**Hand-over after the customer visit: 25 Gb/s rack links**

The customer runs data halls and needs 3 m active optical cables: an SFP28 plug at each end of a fibre cord that is fixed for good. They link servers to switches at 25.78125 Gb/s each way. Staff swap them live, by hand and without tools, with every neighbouring port full. Volume is 100,000 cables a year. This is a mid-priced product in a market that compares prices closely.

**Must fit (SFF-8432, SFF-8083)**
- Cage 14 × 8.95 mm inside and 48.8 deep, ports at 14.25 pitch. Plug body 13.55 × 8.55, 47.5 from stop to nose.
- Nose open for 10.4 mm, 11.9 wide. Card edge 9.2 wide and 1.0 thick, 20 pads at 0.8, its face 2.25 from the label face, its edge 3.2 inside the nose.
- Latch post 2.65 long, 2.6 wide, 0.65 high, catch face 45 from the nose. The cage's latch tongue presses with about 3 N. It lies on the host board's side, so fingers come from the other side.

**Targets**
- Latch and cord hold 90 N. Insertion takes at most 18 N, release and withdrawal at most 12.5 N.
- At most 1 W a plug, from the host's 3.3 V.
- Plug case from 0 to 70 °C, in fan air, indoors and dry.
- Laser class 1; radiated noise within class A.
- The rack door closes 100 mm in front of the cages, with the cord turned aside at 35 mm radius.
- At most 80 g for the whole cable, since hundreds hang from one switch.

**Our means**
We have a clean room for chip and fibre work, presses, a machine shop, plastics and rubber moulding, light and heavy alloy casting, plating and electronics assembly. Regular suppliers cover semiconductors, cordage, extrusions, springs, fasteners and adhesives.

---

**What the rack asks of each plug**

The standards fix the front 47.5 mm. I am free inside the body, and behind the stop. Three loads matter: 90 N along the cord, which must reach the latch post without touching the fibres; 3 N from the cage's tongue, which the release must lift over a 0.65 mm post; and up to 1 W of heat, which can only leave through the case. At 100,000 cables a year, each plug piece is made at least 200,000 times, so tooling pays.

**A fixed post and a strip that lifts the tongue**

One choice is a post that sinks into the body on a pivot. It puts the 90 N through a pin and adds a moving gap in the shield. I keep the post solid with the casting. Its root is a tapered patch of (2.6 + 0.3)/2 × 2.65 = 3.8 mm², so 90 N shears it at 23 MPa, which is low for zinc.

The tongue is lifted by a slider of 0.2 mm spring stainless 301, with a prong on each side of the post. The prongs' curled ends ride up a 23° ramp in the shell. A stroke of 2.5 mm gives 2.5 × tan 23° = 1.06 mm of rise at the curls. Allowing for the blade's tilt, I expect about 0.3 mm of clearance over the post.

Two springs in side pockets return the slider. Each is 1.5 mm across, of 0.2 mm wire with 13 active coils: 70,000 × 0.2⁴ / (8 × 1.3³ × 13) = 0.49 N/mm. From 7.6 mm free to 6.3 mm fitted, the pair gives 1.3 N at home, and 3.7 N at full stroke.

**A handle that works in a full row**

A swinging wire bail is the usual alternative. With plugs 13.95 mm wide at 14.25 pitch, only 0.3 mm is left between neighbours, so a bail can only be reached from in front, among the cords, and must be swung before the pull. A tab does both in one straight pull, with its grip well behind the plugs.

The latch is on the host board's side and the fingers come from the other. The tab therefore starts above the cord on the latch side, splits into two arms round it, and ends in a ribbed grip 12.6 mm wide on the far side. It is TPU, moulded over the slider's tail.

**Light turned through a right angle**

The laser and photodiode lie flat on the board and work at right angles to it. Fibres standing straight over them would have to turn within the 4.5 mm between board and cover, while even bend-tolerant fibre wants a radius of some 7.5 mm. So a moulded PPSU lens block turns the light at a 45° face, and the fibres run level into a ferrule of glass-filled PPS.

Lenses of 0.3 mm radius focus at 0.3/(1.64 − 1) = 0.47 mm, taking an index of 1.64. Two pegs with 2 µm of play set the ferrule's place.

The driver, amplifier and clock recovery chip is a bare die, 0.3 mm from the centres of the laser and photodiode, so their gold wires are short. The lens block roofs over all three dies. Glue round it keeps dust out.

**Heat to the case**

The chip takes 0.7 W, and I allow 0.8 W a plug. A silicone pad, 6 mm square, fills the 1.2 mm between the board and a pedestal in the shell. At 6 W/m K it costs 0.8 × 0.0012 / (6 × 0.000036) = 4.4 K if the heat spreads over its whole face. With the board's own resistance I estimate the laser at 10 K over the case, so 80 °C at the limit.

The pad also presses the board on four posts of the cover. Cards from 0.9 to 1.1 mm thick change its squeeze only between 13 and 27%.

**Two castings and a bright skin**

A body machined from bar would need every pocket cut 200,000 times. Hot-chamber zinc casting gives the ramp, post, board seats and spring pockets in one shot. It asks for draft, but not for a slide, since the nose is open to the label face. The shell carries the label face and the whole nose; the cover closes the lower half behind it. Both are nickel plated.

The cover's toe hooks into the nose, its lips overlap the seam inside, and two M1.6 screws hold it, with 2.7 mm in the thread. Behind the stop, a hood of 0.3 mm stainless 304 wraps both castings and roofs the slider. It is stamped, then folded and staked after fitting.

A collar of 0.05 mm spring stainless closes the gap to the cage. Its 16 fingers stand 14.35 mm across the sides in a 14 mm opening, enough to touch both sides when the plug is centred; the thin strip keeps insertion light. Its band also covers the screw heads.

**Cord pull kept off the glass**

The cord is bought: two 50/125 fibres, aramid yarn and a 3 mm jacket, good for 30 mm radius. The yarn is crimped under a soft brass sleeve on a turned brass anchor. Its hexagon is trapped between the castings, so it can neither pull out nor twist. At the grip grooves the stem is 2.5 mm outside and 1.3 inside, or 3.6 mm², and 90 N gives 25 MPa. The fibres pass loose through the bore into a slack room.

A slotted TPE boot reaches 40.5 mm behind the body and spreads the bend.

**Bought parts**

Bought in are the semiconductors, cord and screws. The screws carry a locking patch. The board is a four-layer laminate with hard gold fingers; these and its soldered parts, the identity memory among them, are not drawn.

**Order of assembly**

1. Solder the board, glue down the dies and bond their wires. Align the lens block on a test fibre, glue it, and burn in this engine alone, before it costs a whole cable.
2. Thread the tab with its slider, then boot, sleeve and anchor on the cord. Crimp; fit and polish the ferrule.
3. Seat the ferrule, test the link, then glue it.
4. Lay the pad in the shell; swing in board, anchor and boot. Hook in the cover and drive the screws.
5. Clip on the collar, lay in the slider with its springs, and fit, fold and stake the hood. Add the label, program and test.

**Check against the brief**

- Data rate: to be tested.
- Cage, nose, card edge and post: met, at the standard sizes, but for the 20 pads at 0.8, which are not drawn yet and must be laid out to SFF-8083.
- Port pitch: met, 13.95 mm at the hood, the widest place outside the cage.
- Hold 90 N: post and anchor are lightly stressed; the crimp is to be tested.
- Insertion within 18 N: to be tested.
- Release within 12.5 N: to be tested, and at risk. I estimate 8 N with the slider's lubricant film and 12 N dry, but 17 N if the post carries all the connector's hold. That last case misses. Before the design is released, the shell's ramp must be made shallower and the slider's stroke longer, with return springs that still bring it home dry, until this case too stays under 12.5 N. The model still has the 23° ramp, the 2.5 mm stroke and the springs described above.
- Power: met on budget, 0.8 W a plug.
- Case from 0 to 70 °C: to be tested at both ends, with the laser near 80 °C at the hot one.
- Laser class 1 and class A noise: to be tested.
- Door at 100 mm: met. The boot ends 50.5 mm from the cage; a 35 mm turn and half the cord make 87 mm. The tab ends at 55 mm, or 57.5 mm when pulled.
- Cord at 35 mm radius: met by the cord's 30 mm rating; the bend at the boot is to be tested.
- Mass: met, 68 g, from two plugs of 24 g and 20 g of cord.
- Live swap without tools: the pull tab needs no tool; plugging in live is to be tested.
- Price: not costed.

The slider depends on its lubricant. I estimate that it would jam at a friction over 0.6, and that the springs bring it home only up to 0.55. This stays open: dry steel on nickel can reach such friction, so the shallower ramp and new springs must also free and return the slider with its film worn off. There is no water seal, which a dry hall allows. A fault at one end scraps the whole cable, the price of a fixed cord.

design.py (build123d, millimetres) builds the pieces and their assembly, and ends with product, the parts list, where each made piece names the folder of its shop programs. Its other words: bodies: what moves as one, the first standing still; joins: how the copies of a body hold; joints: a tree, each at 0 in the pose drawn; flexible: thin and springy; stops: copies that meet at the end of a range; followers: pushed along until they touch; springs: their two ends; cables: drawn only; order: each copy with the way it comes from, and how far; show: about six seconds of the product at work; stands: false if it is held, hung or bolted down; mounted: what a wall, door or bench holds; set: formed after fitting; limbs: a latch, tab or flap that bends as part of its piece; yearly: how many are made in a year; spec: the ratings, loads, sizes and flows of such a product; turn: leaves its place by turning; tools: tool points with their payload.

FILE: design.py
"""25G SFP28 active optical cable: two like plugs on a fibre cord.

A plug's pieces share one frame: x = 0 at the nose, the cord toward -x, z = 0 on the label face.
"""

from math import cos, radians, sin, tan

from build123d import *


# Body: SFP module, SFF-8432
WIDTH, HEIGHT, STOP_X, REAR_X = 13.55, 8.55, -47.5, -57.5
NOSE_X, NOSE_HALF, NOSE_FLOOR = -10.4, 5.95, -6.1
POST_X, POST_L, POST_W, POST_H = -45, 2.65, 2.6, 0.65
TAPER_L, TAPER_TOP, TAPER_BOTTOM = 5.6, 1.15, 0.75
LIP_X, LIP_Z = -2.2, -7.1
SEAM_Z, SEAM_X, SEAM_R, SEAM_GAP = -5.15, -8, 1, 0.1
WAIST_X, WAIST_STEP, LAND_HALF, BLOCK_HALF, BLOCK_TOP = -38.5, 0.1, 3.25, 6.35, 0.4
WAIST_HALF, WAIST_TOP, WAIST_BOTTOM = WIDTH / 2 - WAIST_STEP, -WAIST_STEP, WAIST_STEP - HEIGHT
DRAFT_OUT, DRAFT_IN, WALL, FIT = 1, 2.5, 0.8, 0.05
LABEL_X, LABEL_L, LABEL_W, LABEL_T, LABEL_R, LABEL_Z = -24.5, 24.4, 10.6, 0.1, 0.5, -0.15

# Inside of the castings
ROOM_X, ROOM_HALF, ROOM_TOP, THROAT_HALF, LEDGE_HALF = -11.8, 5.95, -0.85, 5, 5
PASSAGE_HALF, SLACK_X, SLACK_HALF, SLACK_TOP = 1.7, (-51.5, -43.6), 5.6, -2.4
TOE_L, TOE_HALF, TOE_Z = 0.9, 4, -7
CLAMPS_X, CLAMP_Y = (-14.5, -30), 5.2
BAFFLE_Y, BAFFLE_W, BAFFLE_H = 5.45, 0.7, 0.8  # the cover's lips, inside the seam
SCREW_X, SCREW_Y, SCREW_Z, SCREW_D, SCREW_L = -41, 4.2, -6.45, 1.6, 4
TAP_DRILL, TAP_DEPTH, DRILL_DEPTH = 1.25, 3.25, 3.8

# Card edge: SFF-8083, 20 pads at 0.8
CARD_X, CARD_Z, CARD_W, CARD_T, CARD_BEVEL = -3.2, -2.25, 9.2, 1, 0.3
BOARD_X, BOARD_W, NOTCH_X, NOTCH_R = (-38.2, -12.6), 11.4, -24, 0.9
LEDGE_Z = CARD_Z + 0.15  # room for a card of 1.1: the thermal pad holds any card against the cover's posts

# Chip and optics: bare dies, side by side under the lens block; heights from the board's face
CHIP_X, CHIP_L, CHIP_W, CHIP_H = -25, 2.4, 3, 0.2
DIE_X, DIE_Y, DIE_W, DIE_H = CHIP_X - CHIP_L / 2 - 0.3, 0.8, 0.25, 0.15
BOND_D, BOND_PITCH, BOND_IN, BOND_OUT = 0.025, 0.4, 0.1, 0.45  # gold wire, from inside the chip's edge to a land outside it
BOND_EDGES = [  # a point of the chip's edge and the way out, anticlockwise from the rear corner of the receiver's side
    *[(Vector(CHIP_X + k * BOND_PITCH, -CHIP_W / 2), Vector(0, -1)) for k in range(-2, 3)],
    *[(Vector(CHIP_X + CHIP_L / 2, k * BOND_PITCH), Vector(1, 0)) for k in range(-3, 4)],
    *[(Vector(CHIP_X - k * BOND_PITCH, CHIP_W / 2), Vector(0, 1)) for k in range(-2, 3)],
]
PAD_X, PAD_W, PAD_T, PAD_R, PAD_SQUEEZE = CHIP_X - 0.4, 6, 1.5, 0.5, 0.3
LENS_X, LENS_HALF, LENS_H, BEAM_Z = (-3, 2.4), 3.6, 3.5, 2.3
VAULT_X, VAULT_HALF, VAULT_WALL = (-1.3, 3.7), 2.5, 1  # the room over dies and wires
LENS_R, LENS_SAG, FOCUS = 0.3, 0.13, 0.47  # focus = radius / (1.64 - 1)
PEG_Y, PEG_D, PEG_L, PEG_PLAY, PEG_LEAD = 2.3, 1, 1.5, 0.002, 0.15  # pitch and play of an MT ferrule's pins
FERRULE_L, FERRULE_H, FIBRE_BORE, BORE_L, FUNNEL_D = 4, 2.8, 0.126, 0.6, 0.8  # for 50/125 fibre

# Release: the prongs' curled ends ride up a ramp and lift the cage's tongue 0.3 clear of the post
STROKE, SLIDER_T, SLIDER_R, PLAY, SLIDE = 2.5, 0.2, 0.8, 0.15, 0.1
BLADE_HALF, FLEX_X, CURL_X = 2.5, -50.4, -42.9
PLATE_Z, BLADE_Z, TAIL_Z = BLOCK_TOP - SLIDE - SLIDER_T / 2, -0.1, -0.45
SLIDER_LINE = [(-62.2, TAIL_Z), (-52.4, TAIL_Z), (-51.3, PLATE_Z), (FLEX_X, PLATE_Z), (STOP_X, BLADE_Z), (CURL_X, BLADE_Z)]
CURL, CURL_R, RAMP_ANGLE, ROCK = 220, SLIDER_R + SLIDER_T, 23, 0.2  # the tail has room to rock, so that the blade bends little
HEAD_X, HEAD_HALF, KEY_D, KEYS = -58.6, 3.6, 1.6, [(-60.4, -1.7), (-60.4, 1.7)]  # the tab grips the tail's head and runs through its holes

# Hood
HOOD_T, HOOD_R, HOOD_NOTCH = 0.3, 0.3, 3.3
HOOD_LIP = 5.5  # lips folded under the cover after fitting
LANCE_X, LANCE_Y, LANCE_Z, LANCE_L, LANCE_W, LANCE_RISE = -54.95, 4.75, -6.95, 1.3, 1.4, 15

# Under the hood: two flat arms of the slider, each with a tang in its return spring
POCKET_X, ARM_X, ARM_Y, WING_L, TANG_L, TANG_W = (-56.3, -48.2), -52.8, (HOOD_NOTCH + FIT, 4), 0.7, 0.9, 0.7
SPRING_X, SPRING_Y, SPRING_D, SPRING_WIRE, SPRING_FREE = (-55.2, POCKET_X[1] - WING_L), 4.85, 1.5, 0.2, 7.6
SPRING_L = SPRING_X[1] - SPRING_X[0]

# Pull tab
TAB_X, TAB_T, TAB_EDGE, ROOT_HALF, GRIP_HALF = (-102.5, -57.6), 1.1, 0.25, 5.1, 6.3
WINDOW_X, WINDOW_R, WINDOW_HALF = (-87, -63.8), 3.8, 4.5
ARCH, ARCH_R, KNEE, KNEE_R, ROOT_T = (-68.8, -0.1), 12, (-80, -8.35), 3, 1.2
RIBS, RIB_X, RIB_PITCH, RIB_L = 9, -93.8, 1.25, 8.6

# EMI collar
COLLAR_T, COLLAR_R, COLLAR_END = 0.05, 0.2, 3.7
HOOK_Z = -0.45  # its ends hook into slots of the shell
FINGER_LINE = [(WAIST_X - 0.15, 0), (-43.4, 0), (-46, 0.45), (-47.3, 0.25)]  # x, and rise from the band
FINGER_ROOT = FINGER_LINE[1][0] + 0.3
FINGER_W, FINGER_PITCH, SIDE_FINGERS, TOP_FINGER_Y, TOP_FINGER_W = 1.6, 1.95, 4, 5.2, 2
BOTTOM_FINGERS = 6

# Cord, boot and anchor
CORD_D, CORD_Z = 3, -4.65
BOOT_D, BOOT_MID, BOOT_TIP = 5.6, (-77, 5.4), (-98, 4.2)
BOOT_NECK, BOOT_LIP_D, BOOT_LIP_X = 5.2, 6, (-56.5, -55.5)
SLOTS, SLOT_X, SLOT_PITCH, SLOT_W, SLOT_FLOOR = 10, -95, 2, 0.5, 1.35
FLANGE_X, FLANGE_AF, BARREL_D, STEM_X, STEM_D, ANCHOR_BORE = (-53.9, -52.4), 5, 3.8, (-60.5, -55.4), 2.8, 1.3
SPIGOT_X, SPIGOT_D = -64, 2.1  # enters the jacket and backs it under the crimp
GROOVES_X, GROOVE_W, GROOVE_D, STEM_CHAMFER = (-58.9, -57.3, -55.7), 0.6, 2.5, 0.1
SLEEVE_D, SLEEVE_L = 3.7, 9
BOOT_BORE = [(BOOT_TIP[0], CORD_D / 2), (STEM_X[1] - SLEEVE_L - 1, SLEEVE_D / 2), (BOOT_LIP_X[1], SLEEVE_D / 2 + 0.1)]
SEATS = [  # from x, to x, radius
    (REAR_X, BOOT_LIP_X[0], BOOT_NECK / 2),
    (BOOT_LIP_X[0], BOOT_LIP_X[1] + FIT, BOOT_LIP_D / 2 + FIT),
    (BOOT_LIP_X[1], SLACK_X[0] + 0.5, BARREL_D / 2 + FIT),
]

LIE_Z = TAB_T / 2 - KNEE[1]
PLUGS = [Pos(0, 0, LIE_Z), Pos(30, 140, LIE_Z) * Rot(0, 0, -23)]
TURNS = [(-84.5, 82.5, 74, z) for z in (20.7, 17.2, 13.9, 10.8)] + [(-86.5, 85.5, 74.5, 7.7), (-89, 89, 75, 4.6), (-91.5, 93, 75.5, 1.5)]  # centre, radius, height at the back
COIL_BACK, STEPS = 124, 8
LEAD_IN = [(-117, 2, 6), (-132, 7.5, 8), (-149, 21, 11), (-160.5, 39, 14), (-166, 62, 17), (-164, 87, 19.5), (-152, 119, 20.7)]
LEAD_OUT = [(-135, 163, 1.5), (-117, 179, 2.2), (-89, 186, 4)]


def block(x0, x1, half, z0, z1, ys=(0,), draft=DRAFT_IN, r=0.4, mode=Mode.SUBTRACT, coved=False):
    """A drafted pocket or pad with round corners, at full size on z0; coved: round at z1 too."""
    with BuildPart() as prism:
        with BuildSketch(Plane(((x0 + x1) / 2, 0, z0), (1, 0, 0), (0, 0, z1 - z0))):
            Rectangle(x1 - x0, 2 * half)
        extrude(amount=abs(z1 - z0), taper=draft)
        fillet([e for e in prism.edges() if abs(e.center().Z - z0) > 0.01 and (coved or abs(e.center().Z - z1) > 0.01)], r)
    with Locations([(0, y) for y in ys]):
        add(prism.part, mode=mode)


def across(points, half, mode=Mode.SUBTRACT):
    """A side outline (x, z), run across the plug."""
    with BuildSketch(Plane.XZ) as side:
        Polygon(*points, align=None)
    extrude(side.sketch, half, both=True, mode=mode)


def mirrored(half):
    """An outline from its half on the +y side, listed toward -x."""
    return [*half, *[(x, -y) for x, y in half[::-1]]]


def strip(points, t, r, curl=0):
    """The section of a bent strip about its middle line; curl: degrees that its level end is rolled under."""
    with BuildSketch() as section:
        with BuildLine():
            FilletPolyline(*points, radius=r + t / 2)
            if curl:
                JernArc(points[-1], (1, 0), r + t / 2, -curl)
        trace(line_width=t)
    return section.sketch


def c_line(t, top, bottom, end, open_top):
    """The middle line (y, z) of a strip wrapped round the waist, its ends at +-end."""
    y, rim, back = WAIST_HALF + t / 2, top + t / 2, bottom - t / 2
    if not open_top:
        rim, back = back, rim
    return [(-end, rim), (-y, rim), (-y, back), (y, back), (y, rim), (end, rim)]


def lean(depth):
    return depth * tan(radians(DRAFT_OUT))


COLLAR_LINE = [(-COLLAR_END, HOOK_Z), *c_line(COLLAR_T, WAIST_TOP, WAIST_BOTTOM, COLLAR_END, True), (COLLAR_END, HOOK_Z)]
HOOD_LINE = c_line(HOOD_T, BLOCK_TOP, WAIST_BOTTOM, HOOD_LIP, False)
SCREWS = [(SCREW_X, y) for y in (-SCREW_Y, SCREW_Y)]


def envelope():
    """The body of both castings, and the waist that collar and hood sit on, widest at the seam."""
    lengths = [(WAIST_X, 0, WIDTH / 2, 0, -HEIGHT, 0.2), (REAR_X, WAIST_X, WAIST_HALF, WAIST_TOP, WAIST_BOTTOM, 0.4)]
    with BuildPart() as body:
        for x0, x1, half, top, bottom, r in lengths:
            side = [(half - lean(SEAM_Z - bottom), bottom), (half, SEAM_Z), (half - lean(top - SEAM_Z), top)]
            with BuildSketch(Plane.YZ.offset(x0)) as section:
                Polygon(*side, *[(-y, z) for y, z in side[::-1]], align=None)
                corners = section.vertices().group_by(Axis.Y)
                fillet(corners[0] + corners[-1], r)
            extrude(amount=x1 - x0)
        across([(REAR_X, SEAM_Z), (REAR_X + lean(7), SEAM_Z + 7), (REAR_X - 1, SEAM_Z), (REAR_X + lean(7), SEAM_Z - 7)], WIDTH)
    return body.part


def under_seam(gap):
    """All that lies on the cover's side of the stepped seam."""
    with BuildPart() as below:
        with BuildSketch(Plane.XZ) as side:
            Polygon((REAR_X - 1, SEAM_Z - 5), (SEAM_X - gap - lean(5), SEAM_Z - 5), (SEAM_X - gap, SEAM_Z), (REAR_X - 1, SEAM_Z), align=None)
            fillet(side.vertices().sort_by(Axis.X)[-1], SEAM_R)
        extrude(amount=WIDTH, both=True)
    return below.part


def flange(play=0, mode=Mode.ADD, z=0):
    """The anchor's hexagon, which keeps the cord from twisting the fibres."""
    with BuildSketch(Plane.YZ.offset(FLANGE_X[0] - play)) as hexagon, Locations((0, z)):
        RegularPolygon(FLANGE_AF / 2 + play, 6, major_radius=False, rotation=30)
    extrude(hexagon.sketch, FLANGE_X[1] - FLANGE_X[0] + 2 * play, mode=mode)


def seats(open_down):
    """The seats of boot and anchor, as U-slots in the shell and as arcs in the cover."""
    for x0, x1, r in SEATS:
        with BuildSketch(Plane.YZ.offset(x0)) as section:
            with Locations((0, CORD_Z)):
                Circle(r)
                if open_down:
                    Rectangle(2 * r, 1, align=(Align.CENTER, Align.MAX))
        extrude(section.sketch, x1 - x0, mode=Mode.SUBTRACT)
    flange(FIT, Mode.SUBTRACT, CORD_Z)


def make_shell(tapped=True):
    with BuildPart() as shell:
        add(envelope())
        add(under_seam(0), mode=Mode.SUBTRACT)
        # Nose: lead-in tapers, the room for the host's connector, and the seat of the cover's toe
        across([(-TAPER_L, 0), (-lean(4), -TAPER_TOP), (0, SEAM_Z), (-lean(2.6), TAPER_BOTTOM - HEIGHT), (-TAPER_L, -HEIGHT), (1, -HEIGHT - 1), (1, 1)], WIDTH)
        block(NOSE_X, 2, NOSE_HALF, NOSE_FLOOR, 1, draft=-DRAFT_OUT, r=0.2)
        block(LIP_X, 2, NOSE_HALF, NOSE_FLOOR, LIP_Z)
        block(SEAM_X - 1, SEAM_X + TOE_L + PLAY, TOE_HALF + PLAY, NOSE_FLOOR, TOE_Z)
        across([(NOSE_X, -0.5), (NOSE_X, 0), (NOSE_X - 1.2, 0)], NOSE_HALF)
        block(LABEL_X - LABEL_L / 2 - PLAY, LABEL_X + LABEL_L / 2 + PLAY, LABEL_W / 2 + PLAY, 0, LABEL_Z, r=LABEL_R)
        # Rooms for the board, with its ledges and the two posts that alone locate it, and for the fibres
        block(WAIST_X, ROOM_X, ROOM_HALF, SEAM_Z, LEDGE_Z)
        block(WAIST_X + 0.8, ROOM_X - 1.2, LEDGE_HALF, LEDGE_Z, ROOM_TOP, coved=True)
        block(ROOM_X - 1, NOSE_X + 1, THROAT_HALF, SEAM_Z, LEDGE_Z)
        block(ROOM_X, NOSE_X + 1, THROAT_HALF - 2 * PLAY, LEDGE_Z, -1.1)
        with Locations([Pos(NOTCH_X, s * BOARD_W / 2, LEDGE_Z) * Rot(180, 0, 0) for s in (-1, 1)]):
            Cone(NOTCH_R - 0.1, NOTCH_R - 0.2, 1.6, align=(Align.CENTER, Align.CENTER, Align.MIN))
        block(SLACK_X[1] - 1, WAIST_X + 1, PASSAGE_HALF, SEAM_Z, SLACK_TOP - 0.5, coved=True)
        block(*SLACK_X, SLACK_HALF, SEAM_Z, SLACK_TOP, coved=True)
        seats(open_down=True)
        # Heat pedestal under the chip, with the pad's nest
        seat, nest = CARD_Z + PAD_T - PAD_SQUEEZE, PAD_W / 2 + 0.25
        block(PAD_X - nest - 0.7, PAD_X + nest + 0.7, nest + 0.7, ROOM_TOP, seat - 0.5, mode=Mode.ADD)
        block(PAD_X - nest, PAD_X + nest, nest, seat - 0.5, seat)
        # Lands under latch and hood, the ribs and notches that stop the hood, and the slots for the collar's hooks
        block(STOP_X - 0.5, WAIST_X + 0.5, LAND_HALF, WAIST_TOP, 0, mode=Mode.ADD)
        block(REAR_X + 0.1, STOP_X, BLOCK_HALF, WAIST_TOP - 0.1, BLOCK_TOP, mode=Mode.ADD)
        block(FLEX_X + FIT, STOP_X - FIT, HOOD_NOTCH - FIT, BLOCK_TOP, BLOCK_TOP + HOOD_T, r=0.2, mode=Mode.ADD)
        block(LANCE_X - LANCE_L - FIT, LANCE_X + 0.5, LANCE_W / 2 + FIT, BLOCK_TOP, 0, (-LANCE_Y, LANCE_Y), r=0.1)
        block(FINGER_ROOT - SLIDE, FINGER_LINE[0][0] + SLIDE, 0.35, 0, HOOK_Z - SLIDE, (SLIDE - COLLAR_END, COLLAR_END - SLIDE), r=0.1)
        # The slider's groove with the ramp that touches its curls, the pockets whose ends stop it, and the springs' pockets
        floor, tail, slope = BLADE_Z - SLIDER_T / 2 - FIT, TAIL_Z - SLIDER_T / 2 - ROCK, radians(RAMP_ANGLE)
        centre = BLADE_Z + SLIDER_T / 2 - CURL_R
        pit, front, step = centre - CURL_R - FIT, CURL_X + CURL_R + SLIDE, FLEX_X - 0.3
        foot, crest = (CURL_X - CURL_R / sin(slope) + (centre - z) / tan(slope) for z in (pit, floor))
        across([(front + 0.1, 1), (front, pit), (foot, pit), (crest, floor), (step, floor), (step - 0.05, tail), (REAR_X, tail), (REAR_X, 1)], BLADE_HALF + SLIDE)
        block(POCKET_X[0], step, ARM_Y[1] + SLIDE, BLOCK_TOP, tail, draft=DRAFT_OUT, r=0.1)
        block(step - 1, POCKET_X[1], (SPRING_Y - HOOD_NOTCH + FIT) / 2, BLOCK_TOP, tail, [s * (SPRING_Y + HOOD_NOTCH - FIT) / 2 for s in (-1, 1)], draft=DRAFT_OUT, r=0.1)
        block(SPRING_X[0], POCKET_X[1], SPRING_D / 2 + SLIDE, BLOCK_TOP, TAIL_Z - SPRING_D / 2, (-SPRING_Y, SPRING_Y), draft=DRAFT_OUT, r=0.1)
        # Latch post, SFF-8432: square behind, ramped in front, on a wall between the prongs
        across([(crest, pit), (front + 0.2, pit), (front + 0.2, 0), (POST_X, 0), (POST_X, floor), (crest, floor)], POST_W / 2, Mode.ADD)
        with BuildSketch(Plane.XY):
            Polygon((POST_X, -POST_W / 2), (POST_X + POST_L, -0.15), (POST_X + POST_L, 0.15), (POST_X, POST_W / 2), align=None)
        extrude(amount=POST_H)
        across([(POST_X + 1, POST_H), (POST_X + POST_L, 0.05), (POST_X + POST_L, POST_H)], POST_W / 2)
        if tapped:  # M1.6
            with Locations([Pos(x, y, SEAM_Z) * Rot(180, 0, 0) for x, y in SCREWS]):
                Hole(SCREW_D / 2, TAP_DEPTH)
                Hole(TAP_DRILL / 2, DRILL_DEPTH)
    return shell.part


def make_cover():
    floor, face = WALL - HEIGHT, CARD_Z - CARD_T
    with BuildPart() as cover:
        add(envelope())
        add(under_seam(SEAM_GAP), mode=Mode.INTERSECT)
        block(NOSE_X, SEAM_X + 1, NOSE_HALF, SEAM_Z, NOSE_FLOOR, r=0.2)
        block(SEAM_X - 1, SEAM_X + TOE_L, TOE_HALF, NOSE_FLOOR, TOE_Z, mode=Mode.ADD)  # toe
        block(WAIST_X + 0.3, ROOM_X, BAFFLE_Y - BAFFLE_W / 2, SEAM_Z, floor, coved=True)
        block(SLACK_X[1] - 1, WAIST_X + 1, PASSAGE_HALF, SEAM_Z, floor + 0.6, coved=True)
        block(*SLACK_X, SLACK_HALF, SEAM_Z, floor + WAIST_STEP, coved=True)
        seats(open_down=False)
        # EMI wall, the lips that overlap the seam, and the posts on which the board lies
        block(ROOM_X, NOSE_X, CARD_W / 2, SEAM_Z, face - 0.2, mode=Mode.ADD)
        block(WAIST_X + 0.8, ROOM_X - 0.5, BAFFLE_W / 2, SEAM_Z, SEAM_Z + BAFFLE_H, (-BAFFLE_Y, BAFFLE_Y), r=0.2, mode=Mode.ADD)
        for x in CLAMPS_X:
            block(x - 0.9, x + 0.9, 0.7, floor, face, (-CLAMP_Y, CLAMP_Y), draft=DRAFT_OUT, mode=Mode.ADD)
        # Notches for the hood's catches, and the screws' seats
        block(LANCE_X - LANCE_L - FIT, LANCE_X + FIT, 0.5, -HEIGHT, LANCE_Z + LANCE_W / 2 + 0.1, (-WAIST_HALF, WAIST_HALF), draft=DRAFT_OUT, r=0.05)
        with Locations(Plane.XY.offset(-HEIGHT)), Locations(SCREWS):
            Cone(1.8, 1.7, SCREW_Z + HEIGHT, align=(Align.CENTER, Align.CENTER, Align.MIN), mode=Mode.SUBTRACT)
            Cylinder(0.9, HEIGHT, mode=Mode.SUBTRACT)
    return cover.part


def make_hood(line=HOOD_LINE, staked=True):
    """Two lances on top catch in the shell; two in the sides are staked into the cover."""
    y, top = HOOD_LINE[3]
    hinges = [Plane((LANCE_X, s * LANCE_Y, top), (-1, 0, 0), (0, 0, -1)) for s in (-1, 1)]
    if staked:
        hinges += [Plane((LANCE_X, s * y, LANCE_Z), (-1, 0, 0), (0, -s, 0)) for s in (-1, 1)]
    from_root = (Align.MIN, Align.CENTER, Align.CENTER)
    with BuildPart() as hood:
        extrude(Plane.YZ.offset(REAR_X) * strip(line, HOOD_T, HOOD_R), STOP_X - REAR_X, dir=(1, 0, 0))
        block(FLEX_X, STOP_X + 1, HOOD_NOTCH, 0, 1, draft=0, r=0.2)
        with Locations(hinges):
            Box(LANCE_L, LANCE_W, HOOD_T, align=from_root, mode=Mode.SUBTRACT)
            Box(LANCE_L, LANCE_W - 0.04, HOOD_T, rotation=(0, -LANCE_RISE, 0), align=from_root)
    return hood.part


def finger_places():
    """For each wall of the collar, from hook to hook: each finger's offset from the wall's middle line, and its width."""
    row = lambda n: [((k - (n - 1) / 2) * FINGER_PITCH, FINGER_W) for k in range(n)]
    top = TOP_FINGER_Y - (COLLAR_END + COLLAR_LINE[4][0]) / 2
    return [[], [(top, TOP_FINGER_W)], row(SIDE_FINGERS), row(BOTTOM_FINGERS), row(SIDE_FINGERS), [(-top, TOP_FINGER_W)], []]

def make_collar():
    finger = strip(FINGER_LINE, COLLAR_T, COLLAR_R)
    with BuildPart() as collar:
        extrude(Plane.YZ.offset(FINGER_ROOT) * strip(COLLAR_LINE, COLLAR_T, COLLAR_R), FINGER_LINE[0][0] - FINGER_ROOT, dir=(1, 0, 0))
        for a, b, fingers in zip(COLLAR_LINE, COLLAR_LINE[1:], finger_places()):
            a, b = Vector(0, *a), Vector(0, *b)
            along = (b - a).normalized()
            for offset, width in fingers:
                extrude(Plane((a + b) / 2 + along * offset, (1, 0, 0), along) * finger, width / 2, both=True)
    return collar.part


def slider_plan(fork, tip):
    """Half the blade's outline, from prong to head."""
    gap = POST_W / 2 + SLIDE
    return [(fork, gap), (tip, gap), (tip, BLADE_HALF), (HEAD_X, BLADE_HALF), (HEAD_X, HEAD_HALF), (SLIDER_LINE[0][0], HEAD_HALF)]


def arms_plan():
    """Half the outline of the flat arms: wing, tang and stop shoulder. All are level with the tail, so springs and pull bend nothing."""
    (inner, outer), seat, shoulder = ARM_Y, SPRING_X[1], POCKET_X[0] + STROKE
    wing, tang = SPRING_Y + SPRING_D / 2 - FIT, [SPRING_Y + s * TANG_W / 2 for s in (1, -1)]
    return [(ARM_X, inner), (POCKET_X[1], inner), (POCKET_X[1], wing), (seat, wing), (seat, tang[0]), (seat - TANG_L, tang[0] - SLIDE),
            (seat - TANG_L, tang[1] + SLIDE), (seat, tang[1]), (seat, outer), (shoulder, outer)]


def make_slider():
    with BuildPart() as slider:
        extrude(Plane.XZ * strip(SLIDER_LINE, SLIDER_T, SLIDER_R, CURL), WIDTH, both=True)
        with BuildSketch():
            Polygon(*mirrored(slider_plan(POST_X - PLAY, CURL_X + 2 * CURL_R)), align=None)
            with Locations(KEYS):
                Circle(KEY_D / 2, mode=Mode.SUBTRACT)
        extrude(amount=HEIGHT, both=True, mode=Mode.INTERSECT)
        with BuildSketch(Plane.XY.offset(TAIL_Z)):
            Polygon(*mirrored(arms_plan()), align=None)
        extrude(amount=SLIDER_T / 2, both=True)
    return slider.part


def tab_line(past=0):
    """The pull tab's middle line, from its root over the arch to the grip."""
    with BuildLine() as line:
        FilletPolyline((TAB_X[1] + past, TAIL_Z), ARCH, KNEE, (TAB_X[0] - past, KNEE[1]), radius=(ARCH_R, KNEE_R))
    return line.line


def make_pull_tab():
    (end, root), round_x = TAB_X, WINDOW_X[1] - WINDOW_R
    with BuildPart() as tab:
        with BuildSketch(Plane.XZ):
            trace(tab_line(past=0.5), TAB_T)
        extrude(amount=WIDTH, both=True)
        with BuildSketch() as plan:
            Polygon(*mirrored([(root, ROOT_HALF), (KNEE[0] - 2, GRIP_HALF), (end, GRIP_HALF)]), align=None)
            fillet(plan.vertices().group_by(Axis.X)[0], 1)
            Polygon(*mirrored([(round_x, WINDOW_R), (WINDOW_X[0], WINDOW_HALF)]), align=None, mode=Mode.SUBTRACT)
            with Locations((round_x, 0)):
                Circle(WINDOW_R, mode=Mode.SUBTRACT)
            fillet(plan.vertices().filter_by_position(Axis.X, WINDOW_X[0], WINDOW_X[0] + 0.1), 0.4)
        extrude(amount=2 * HEIGHT, both=True, mode=Mode.INTERSECT)
        fillet([e for e in tab.edges() if e.center().X < root - 0.1 and abs(e.tangent_at(0.5).Z) < 0.9 and (abs(e.tangent_at(0.5).Y) < 0.999 or e.center().X < WINDOW_X[0] + 0.1)], TAB_EDGE)
        # Root round the slider's tail, and the grip's ribs
        block(root - 1.6, root, ROOT_HALF + 0.1, TAIL_Z - ROOT_T / 2, TAIL_Z + ROOT_T / 2 + 0.1, draft=0, r=0.2, mode=Mode.ADD)
        block(WINDOW_X[1] + 0.3, root - 1, HEAD_HALF + 0.6, TAIL_Z - ROOT_T / 2, TAIL_Z + ROOT_T / 2 - 0.1, draft=0, mode=Mode.ADD)
        with Locations((RIB_X, 0, KNEE[1] + TAB_T / 2)), GridLocations(RIB_PITCH, 0, RIBS, 1):
            Cylinder(0.3, RIB_L, rotation=(90, 0, 0))
        add(make_slider(), mode=Mode.SUBTRACT)
    return tab.part


def make_boot():
    """About the cord's axis, as are anchor and sleeve."""
    lip, neck, (x0, x1) = BOOT_LIP_D / 2, BOOT_NECK / 2, BOOT_LIP_X
    with BuildPart() as boot:
        with BuildSketch() as section:
            Polygon(*BOOT_BORE, (x1, lip), (x0, lip), (x0, neck), (REAR_X, neck), (REAR_X, BOOT_D / 2), (BOOT_MID[0], BOOT_MID[1] / 2), (BOOT_TIP[0], BOOT_TIP[1] / 2), align=None)
            fillet(section.vertices().group_by(Axis.X)[0].sort_by(Axis.Y)[-1], 0.3)
        revolve(axis=Axis.X)
        for k in range(SLOTS):  # pairs of slots, each a quarter turn from the last
            with Locations([Rot(90 * k + turn, 0, 0) * Pos(SLOT_X + k * SLOT_PITCH, 0, SLOT_FLOOR) for turn in (0, 180)]):
                Box(SLOT_W, BOOT_D, BOOT_D, align=(Align.CENTER, Align.CENTER, Align.MIN), mode=Mode.SUBTRACT)
    return boot.part


def make_anchor():
    steps = [(SPIGOT_X, SPIGOT_D), (STEM_X[0], SPIGOT_D), (STEM_X[0], STEM_D), (STEM_X[1], STEM_D), (STEM_X[1], BARREL_D),
             (FLANGE_X[0], BARREL_D), (FLANGE_X[0], ANCHOR_BORE), (SPIGOT_X, ANCHOR_BORE)]
    with BuildPart() as anchor:
        flange()
        with Locations(Plane.YZ.offset(FLANGE_X[1])):
            Hole(ANCHOR_BORE / 2)
        with BuildSketch() as section:
            Polygon(*[(x, d / 2) for x, d in steps[::-1]], align=None)
            corners = section.vertices().group_by(Axis.X)
            chamfer([*corners[0], corners[1].sort_by(Axis.Y)[-1]], STEM_CHAMFER)
            with Locations([(x, GROOVE_D / 2) for x in GROOVES_X]):  # the yarn is pressed into these
                Rectangle(GROOVE_W, 1, align=(Align.CENTER, Align.MIN), mode=Mode.SUBTRACT)
        revolve(axis=Axis.X)
    return anchor.part


def make_sleeve(outside=SLEEVE_D, inside=STEM_D):
    with BuildPart() as sleeve:
        with BuildSketch(Plane.YZ.offset(STEM_X[1])):
            Circle(outside / 2)
            Circle(inside / 2, mode=Mode.SUBTRACT)
        extrude(amount=-SLEEVE_L)
    return sleeve.part


def make_spring():
    with BuildPart() as spring:
        with BuildSketch():
            Circle(SPRING_D / 2)
            Circle(SPRING_D / 2 - SPRING_WIRE, mode=Mode.SUBTRACT)
        extrude(amount=SPRING_L)
    return spring.part


def board_outline():
    (rear, shoulder), half, tongue = BOARD_X, BOARD_W / 2, CARD_W / 2
    side = [(CARD_X, tongue), (shoulder, tongue), (shoulder, half), (rear, half)]
    with BuildSketch() as outline:
        Polygon(*mirrored(side), align=None)
        fillet([v for v in outline.vertices() if v.X < CARD_X - 1], 0.5)
        with Locations((NOTCH_X, half), (NOTCH_X, -half)):
            Circle(NOTCH_R, mode=Mode.SUBTRACT)
    return outline.sketch


def make_board():
    """Its upper face, with the chip and optics, looks at the cover."""
    with BuildPart() as board:
        extrude(board_outline(), CARD_T)
        chamfer(board.edges().filter_by(Axis.Y).group_by(Axis.X)[-1], CARD_BEVEL)
    return board.part


def make_lens_block():
    """On the board's face, between the dies. Light rises through a lens, turns at the 45 degree mirror and leaves by a second lens."""
    (rear, front), roof = LENS_X, DIE_H + FOCUS + LENS_SAG
    with BuildPart() as lens:
        block(rear - 1, front, LENS_HALF, 0, LENS_H, draft=DRAFT_OUT, mode=Mode.ADD)
        block(rear - 1, VAULT_X[1] + VAULT_WALL, LENS_HALF, 0, roof + VAULT_WALL, draft=DRAFT_OUT, mode=Mode.ADD)
        split(bisect_by=Plane.YZ.offset(rear))
        block(*VAULT_X, VAULT_HALF, 0, roof, r=0.3, coved=True)
        across([(BEAM_Z - LENS_H, LENS_H), (0.3, BEAM_Z - 0.3), (1.2, BEAM_Z - 0.3), (1.3, LENS_H)], 2)  # mirror
        with BuildSketch(Plane.YZ.offset(rear)), Locations((0, BEAM_Z)):
            RectangleRounded(2.8, 1.2, 0.3)
        extrude(amount=FOCUS + LENS_SAG, mode=Mode.SUBTRACT)
        with Locations([(x, y, z) for x, z in ((0, DIE_H + FOCUS + LENS_R), (rear + FOCUS + LENS_R, BEAM_Z)) for y in (-DIE_Y, DIE_Y)]):
            Sphere(LENS_R)
        with BuildSketch(Plane.YZ.offset(rear)), Locations((-PEG_Y, BEAM_Z), (PEG_Y, BEAM_Z)):
            Circle((PEG_D - PEG_PLAY) / 2)
        extrude(amount=-PEG_L)
        chamfer(lens.edges().group_by(Axis.X)[0], PEG_LEAD)
    return lens.part


def make_ferrule():
    """Fibres along z, their polished ends on z = 0. A funnel leads each into its bore and holds the epoxy."""
    with BuildPart() as ferrule:
        block(-FERRULE_H / 2, FERRULE_H / 2, LENS_HALF + 0.1, 0, FERRULE_L, draft=DRAFT_OUT, mode=Mode.ADD)
        with Locations((0, -DIE_Y, BORE_L), (0, DIE_Y, BORE_L)):
            Hole(FIBRE_BORE / 2, BORE_L)
            Cone(FIBRE_BORE / 2, FUNNEL_D / 2, FERRULE_L - BORE_L, align=(Align.CENTER, Align.CENTER, Align.MIN), mode=Mode.SUBTRACT)
        with Locations([Pos(0, y) * Rot(180, 0, 0) for y in (-PEG_Y, PEG_Y)]):
            CounterSinkHole(PEG_D / 2, PEG_D / 2 + PEG_LEAD, FERRULE_L, 90)
    return ferrule.part


def slab(length, width, thickness, r):
    with BuildPart() as piece:
        with BuildSketch():
            RectangleRounded(length, width, r)
        extrude(amount=thickness)
    return piece.part


def make_label():
    return slab(LABEL_L, LABEL_W, LABEL_T, LABEL_R)


def make_thermal_pad():
    return slab(PAD_W, PAD_W, PAD_T, PAD_R)


def make_die(length=DIE_W, width=DIE_W, height=DIE_H):
    with BuildPart() as die:
        Box(length, width, height, align=(Align.CENTER, Align.CENTER, Align.MIN))
    return die.part


def make_screw():
    """ISO 7045 M1.6 x 4."""
    with BuildPart() as screw:
        Cylinder(1.6, 1.3, align=(Align.CENTER, Align.CENTER, Align.MIN))
        fillet(screw.edges().sort_by(Axis.Z)[-1], 0.6)
        Cylinder(SCREW_D / 2, SCREW_L, align=(Align.CENTER, Align.CENTER, Align.MAX))
    return screw.part


ON_AXIS = Pos(0, 0, CORD_Z)
BOARD_AT = Pos(0, 0, CARD_Z) * Rot(180, 0, 0)
ON_BOARD = BOARD_AT * Pos(0, 0, CARD_T)
FERRULE_AT = ON_BOARD * Pos(DIE_X + LENS_X[0], 0, BEAM_Z) * Rot(0, -90, 0)

if __name__ == "__main__":
    def both(piece, *places):
        return [plug * place * piece for plug in PLUGS for place in places or [Location()]]

    assembly = Compound(children=[
        *both(make_shell()),  # Shell
        *both(make_cover()),  # Cover
        *both(make_screw(), *[Pos(x, y, SCREW_Z) * Rot(180, 0, 0) for x, y in SCREWS]),  # Screw
        *both(make_hood()),  # Hood
        *both(make_collar()),  # EMI spring collar
        *both(make_slider()),  # Release slider
        *both(make_pull_tab()),  # Pull tab
        *both(make_spring(), *[Pos(SPRING_X[0], y, TAIL_Z) * Rot(0, 90, 0) for y in (-SPRING_Y, SPRING_Y)]),  # Return spring
        *both(make_label(), Pos(LABEL_X, 0, LABEL_Z)),  # Label
        *both(make_boot(), ON_AXIS),  # Boot
        *both(make_anchor(), ON_AXIS),  # Anchor
        *both(make_sleeve(), ON_AXIS),  # Crimp sleeve
        *both(make_board(), BOARD_AT),  # Board
        *both(make_die(CHIP_L, CHIP_W, CHIP_H), ON_BOARD * Pos(CHIP_X, 0, 0)),  # Transceiver chip
        *both(make_thermal_pad(), Pos(PAD_X, 0, CARD_Z)),  # Thermal pad
        *both(make_die(), ON_BOARD * Pos(DIE_X, DIE_Y, 0)),  # Laser
        *both(make_die(), ON_BOARD * Pos(DIE_X, -DIE_Y, 0)),
        *both(make_lens_block(), ON_BOARD * Pos(DIE_X, 0, 0)),  # Lens block
        *both(make_ferrule(), FERRULE_AT),  # Ferrule
    ])


def point(place, *p):
    return list((place * Pos(*p)).position)


def way(place, *v):
    return list((Rot(*place.orientation) * Pos(*v)).position)


def cord():
    """From one anchor, clockwise down the coil, to the other."""
    coil = []
    for k in range(STEPS * (len(TURNS) - 1)):
        turn, part = divmod(k, STEPS)
        x, y, r, z = (a + (b - a) * part / STEPS for a, b in zip(TURNS[turn], TURNS[turn + 1]))
        angle = radians(COIL_BACK - 360 * part / STEPS)
        coil.append((x + r * cos(angle), y + r * sin(angle), z))
    first, last = ([point(plug, x, 0, CORD_Z) for x in (STEM_X[0], BOOT_TIP[0])] for plug in PLUGS)
    line = [Vector(*p) for p in (first[1], *LEAD_IN, *coil, *LEAD_OUT, last[1])]
    run = [["plugs", list(p), list(((p - a).normalized() + (b - p).normalized()).normalized())] for a, p, b in zip(line, line[1:], line[2:])]
    return [["plugs", p, way(PLUGS[0], -1, 0, 0)] for p in first] + run + [["plugs", p, way(PLUGS[1], 1, 0, 0)] for p in last[::-1]]


def bonds():
    top = Vector(0, 0, CHIP_H)
    lands = [(edge - out * BOND_IN + top, edge + out * BOND_OUT) for edge, out in BOND_EDGES]
    contacts = [y + s * DIE_W / 4 for y in (-DIE_Y, DIE_Y) for s in (-1, 1)]
    return lands + [((CHIP_X - CHIP_L / 2 + BOND_IN, y, CHIP_H), (DIE_X + DIE_W / 4, y, DIE_H)) for y in contacts]


product = {
    "name": "25G SFP28 active optical cable, 3 m",
    "yearly": 100000,
    "stands": False,
    "mounted": ["Shell-1", "Shell-2"],
    "pieces": {
        "Shell": {"folder": "shell", "material": "zinc", "finish": "nickel"},
        "Cover": {"folder": "cover", "material": "zinc", "finish": "nickel"},
        "Screw": {"bought": "ISO7045 M1.6x4"},  # with a locking patch on its thread
        "Hood": {"folder": "hood", "material": "stainless steel 304", "finish": "stainless steel", "set": True},
        "EMI spring collar": {"folder": "collar", "material": "stainless spring steel 301", "finish": "stainless steel", "flexible": True},
        "Release slider": {"folder": "slider", "material": "stainless spring steel 301", "finish": "stainless steel"},
        "Pull tab": {"folder": "pull_tab", "material": "TPU", "finish": "black plastic"},  # Shore 64 D
        "Return spring": {"folder": "spring", "material": "stainless steel 304", "finish": "stainless steel"},  # spring-hard wire
        "Label": {"folder": "label", "material": "PET", "finish": "white plastic"},
        "Boot": {"folder": "boot", "material": "TPE", "finish": "black rubber"},
        "Anchor": {"folder": "anchor", "material": "brass C360", "finish": "brass"},
        "Crimp sleeve": {"folder": "sleeve", "material": "brass C260", "finish": "brass", "set": True},
        "Board": {"folder": "board", "material": "FR4", "finish": "green"},  # low-loss laminate
        # The chip drives the laser from a current source of its own
        "Transceiver chip": {"bought": "25G laser driver, amplifier and clock recovery chip, bare die 2.4 x 3, 3.3 V 0.7 W", "material": "silicon", "finish": "dark grey", "grams": 0.0034},
        "Thermal pad": {"folder": "thermal_pad", "material": "silicone", "finish": "grey rubber"},  # soft ceramic-filled silicone, 6 W/m K
        "Laser": {"bought": "VCSEL, bare die, 850 nm 25 Gb/s, 2 V 12 mA", "material": "gallium arsenide", "finish": "gold", "grams": 0.00005},
        "Photodiode": {"bought": "PIN photodiode, bare die, 850 nm 25 Gb/s", "material": "gallium arsenide", "finish": "gold", "grams": 0.00005},
        "Lens block": {"folder": "lens_block", "material": "PPSU", "finish": "clear"},
        "Ferrule": {"folder": "ferrule", "material": "PPS-GF40", "finish": "black plastic"},
    },
    "bodies": {"plugs": []},  # only the limp cord joins the two plugs; each is held by its cage
    "joins": [], "joints": [], "stops": [], "limbs": [], "followers": [], "springs": [], "order": [],
    "cables": [{"d": CORD_D, "finish": "#10d2dc plastic", "through": cord()}],  # OM3 cord: two fibres, aramid yarn, low-smoke jacket
    "show": [{"move": {"release 1": STROKE}, "seconds": 1.5}, {"move": {"release 1": 0}, "seconds": 1.5}, {"move": {"release 2": STROKE}, "seconds": 1.5}, {"move": {"release 2": 0}, "seconds": 1.5}],
    "spec": {
        "mates": [["Shell-1", "SFP module"]],
        "swap": {"pull": [-1, 0, 0], "grip": "Pull tab-1", "release": "release 1", "tools": False},
        "volts": 3.3, "watts": 1.6, "grams": 68,  # 0.8 W a plug; the mass includes 20 g of cord
        "work": [{"drive": "release 1", "by": "finger", "out": "fork 1", "travel": 7.5, "newtons": 22.5}],  # the cage's tongue: 3 N through 1 mm, at 7.5 mm
        "loads": [
            {"on": "Pull tab-1", "newtons": 12.5, "way": [-1, 0, 0], "at": point(PLUGS[0], RIB_X, 0, KNEE[1])},
            {"on": "Anchor-1", "newtons": 90, "way": [-1, 0, 0]},
        ],
    },
}

for n, plug in enumerate(PLUGS, 1):
    shell, cover, slider, tab, board, lens = (f"{name}-{n}" for name in ("Shell", "Cover", "Release slider", "Pull tab", "Board", "Lens block"))
    pair, release, fork = (2 * n - 1, 2 * n), f"release {n}", f"fork {n}"
    back, side, up, down = way(plug, -1, 0, 0), way(plug, 0, 1, 0), [0, 0, 1], [0, 0, -1]
    fibres = zip((-DIE_Y, DIE_Y), ("blue plastic", "orange plastic")[::3 - 2 * n])  # crossed
    product["bodies"][release] = [slider, tab]
    product["joins"] += [
        [tab, slider, "overmould"], [f"Hood-{n}", cover, "stake"], [f"Label-{n}", shell, "glue"],
        [f"Crimp sleeve-{n}", f"Anchor-{n}", "crimp"], [f"EMI spring collar-{n}", shell, "snap"],
        *[[f"{die}-{n}", board, "glue"] for die in ("Transceiver chip", "Laser", "Photodiode")],  # silver epoxy on a ground pad, placed within 5 um by a die bonder
        [lens, board, "glue"], [f"Ferrule-{n}", lens, "glue"],
    ]
    product["joints"].append({"name": release, "type": "slide", "on": "plugs", "moves": release, "at": point(plug, FLEX_X, 0, PLATE_Z), "axis": back, "range": [0, STROKE]})
    product["stops"] += [{"joint": release, "at": at, "between": [slider, shell]} for at in (0, STROKE)]
    # The slider bends from its tail to its prongs
    product["limbs"].append({"name": fork, "of": slider, "box": [[FLEX_X, -3, -3], [CURL_X + 2 * CURL_R, 3, 1]], "at": point(plug, FLEX_X, 0, PLATE_Z), "axis": way(plug, 0, -1, 0), "range": [0, 8]})
    product["followers"].append({"joint": fork, "between": [fork, shell], "toward": -1})
    product["springs"] += [{"copy": f"Return spring-{k}", "from": ["plugs", point(plug, SPRING_X[0], y, TAIL_Z)], "to": [release, point(plug, SPRING_X[1], y, TAIL_Z)]} for k, y in zip(pair, (-SPRING_Y, SPRING_Y))]
    # The cord's own fibres, loose in the anchor so that their surplus slides back into the cord; drawn up to their bare glass
    product["cables"] += [{"d": 0.25, "finish": colour, "through": [["plugs", point(plug, STEM_X[0], y / 5, CORD_Z), way(plug, 1, 0, 0)], ["plugs", point(plug, FLANGE_X[1], y / 5, CORD_Z), way(plug, 1, 0, 0)],
                                                                    ["plugs", point(plug * FERRULE_AT, 0, -y, 2 * BORE_L), way(plug, 1, 0, 0)]]} for y, colour in fibres]
    product["cables"] += [{"d": BOND_D, "finish": "gold", "through": [["plugs", point(plug * ON_BOARD, *a), down], ["plugs", point(plug * ON_BOARD, *b), up]]} for a, b in bonds()]
    product["order"] += [
        {"group": f"cord end {n}", "steps": [
            {"put": [f"Anchor-{n}"]},
            {"put": [f"Crimp sleeve-{n}"], "from": back, "travel": 10},
            {"put": [f"Boot-{n}"], "from": back, "travel": 15}]},
        {"group": f"engine {n}", "steps": [
            {"put": [board]},
            {"put": [f"Transceiver chip-{n}"], "from": down, "travel": 5},
            {"put": [f"Laser-{n}", f"Photodiode-{n}"], "from": down, "travel": 5},  # then the wires are bonded
            {"put": [lens], "from": down, "travel": 5},  # aligned on a test fibre and glued; the engine is burnt in by itself
            {"put": [f"Ferrule-{n}"], "from": back, "travel": 10}]},  # on the cord end's fibres; glued once the link has passed its test
        {"group": f"puller {n}", "steps": [
            {"put": [slider]},
            {"put": [tab], "from": back, "travel": 10},  # moulded on, and threaded on the cord before the boot
            {"put": [f"Return spring-{k}" for k in pair], "path": [way(plug, -1.5, 0, 0), way(plug, 0, 0, 5)]}]},
        {"put": [shell], "from": up, "travel": 20},
        {"put": [f"Thermal pad-{n}"], "from": down, "travel": 10},
        {"put": [f"@engine {n}", f"@cord end {n}"], "turn": {"at": point(plug, NOSE_X, 0, CARD_Z), "axis": side, "angle": -10}, "path": [way(plug, -8, 0, -2), way(plug, 0, 0, -10)]},
        {"put": [cover], "turn": {"at": point(plug, SEAM_X, 0, -HEIGHT), "axis": side, "angle": -10}, "path": [way(plug, -1.5, 0, -0.3), way(plug, 0, 0, -10)]},
        {"put": [f"Screw-{k}" for k in pair], "from": down, "travel": 10},
        {"put": [f"EMI spring collar-{n}"], "from": down, "travel": 12},  # its sides are spread to pass the waist
        {"put": [f"@puller {n}"], "turn": {"at": point(plug, WINDOW_X[0], 0, KNEE[1]), "axis": side, "angle": -5}, "from": back, "travel": 70},
        {"put": [f"Hood-{n}"], "from": up, "travel": 12},
        {"put": [f"Label-{n}"], "from": up, "travel": 5},
    ]
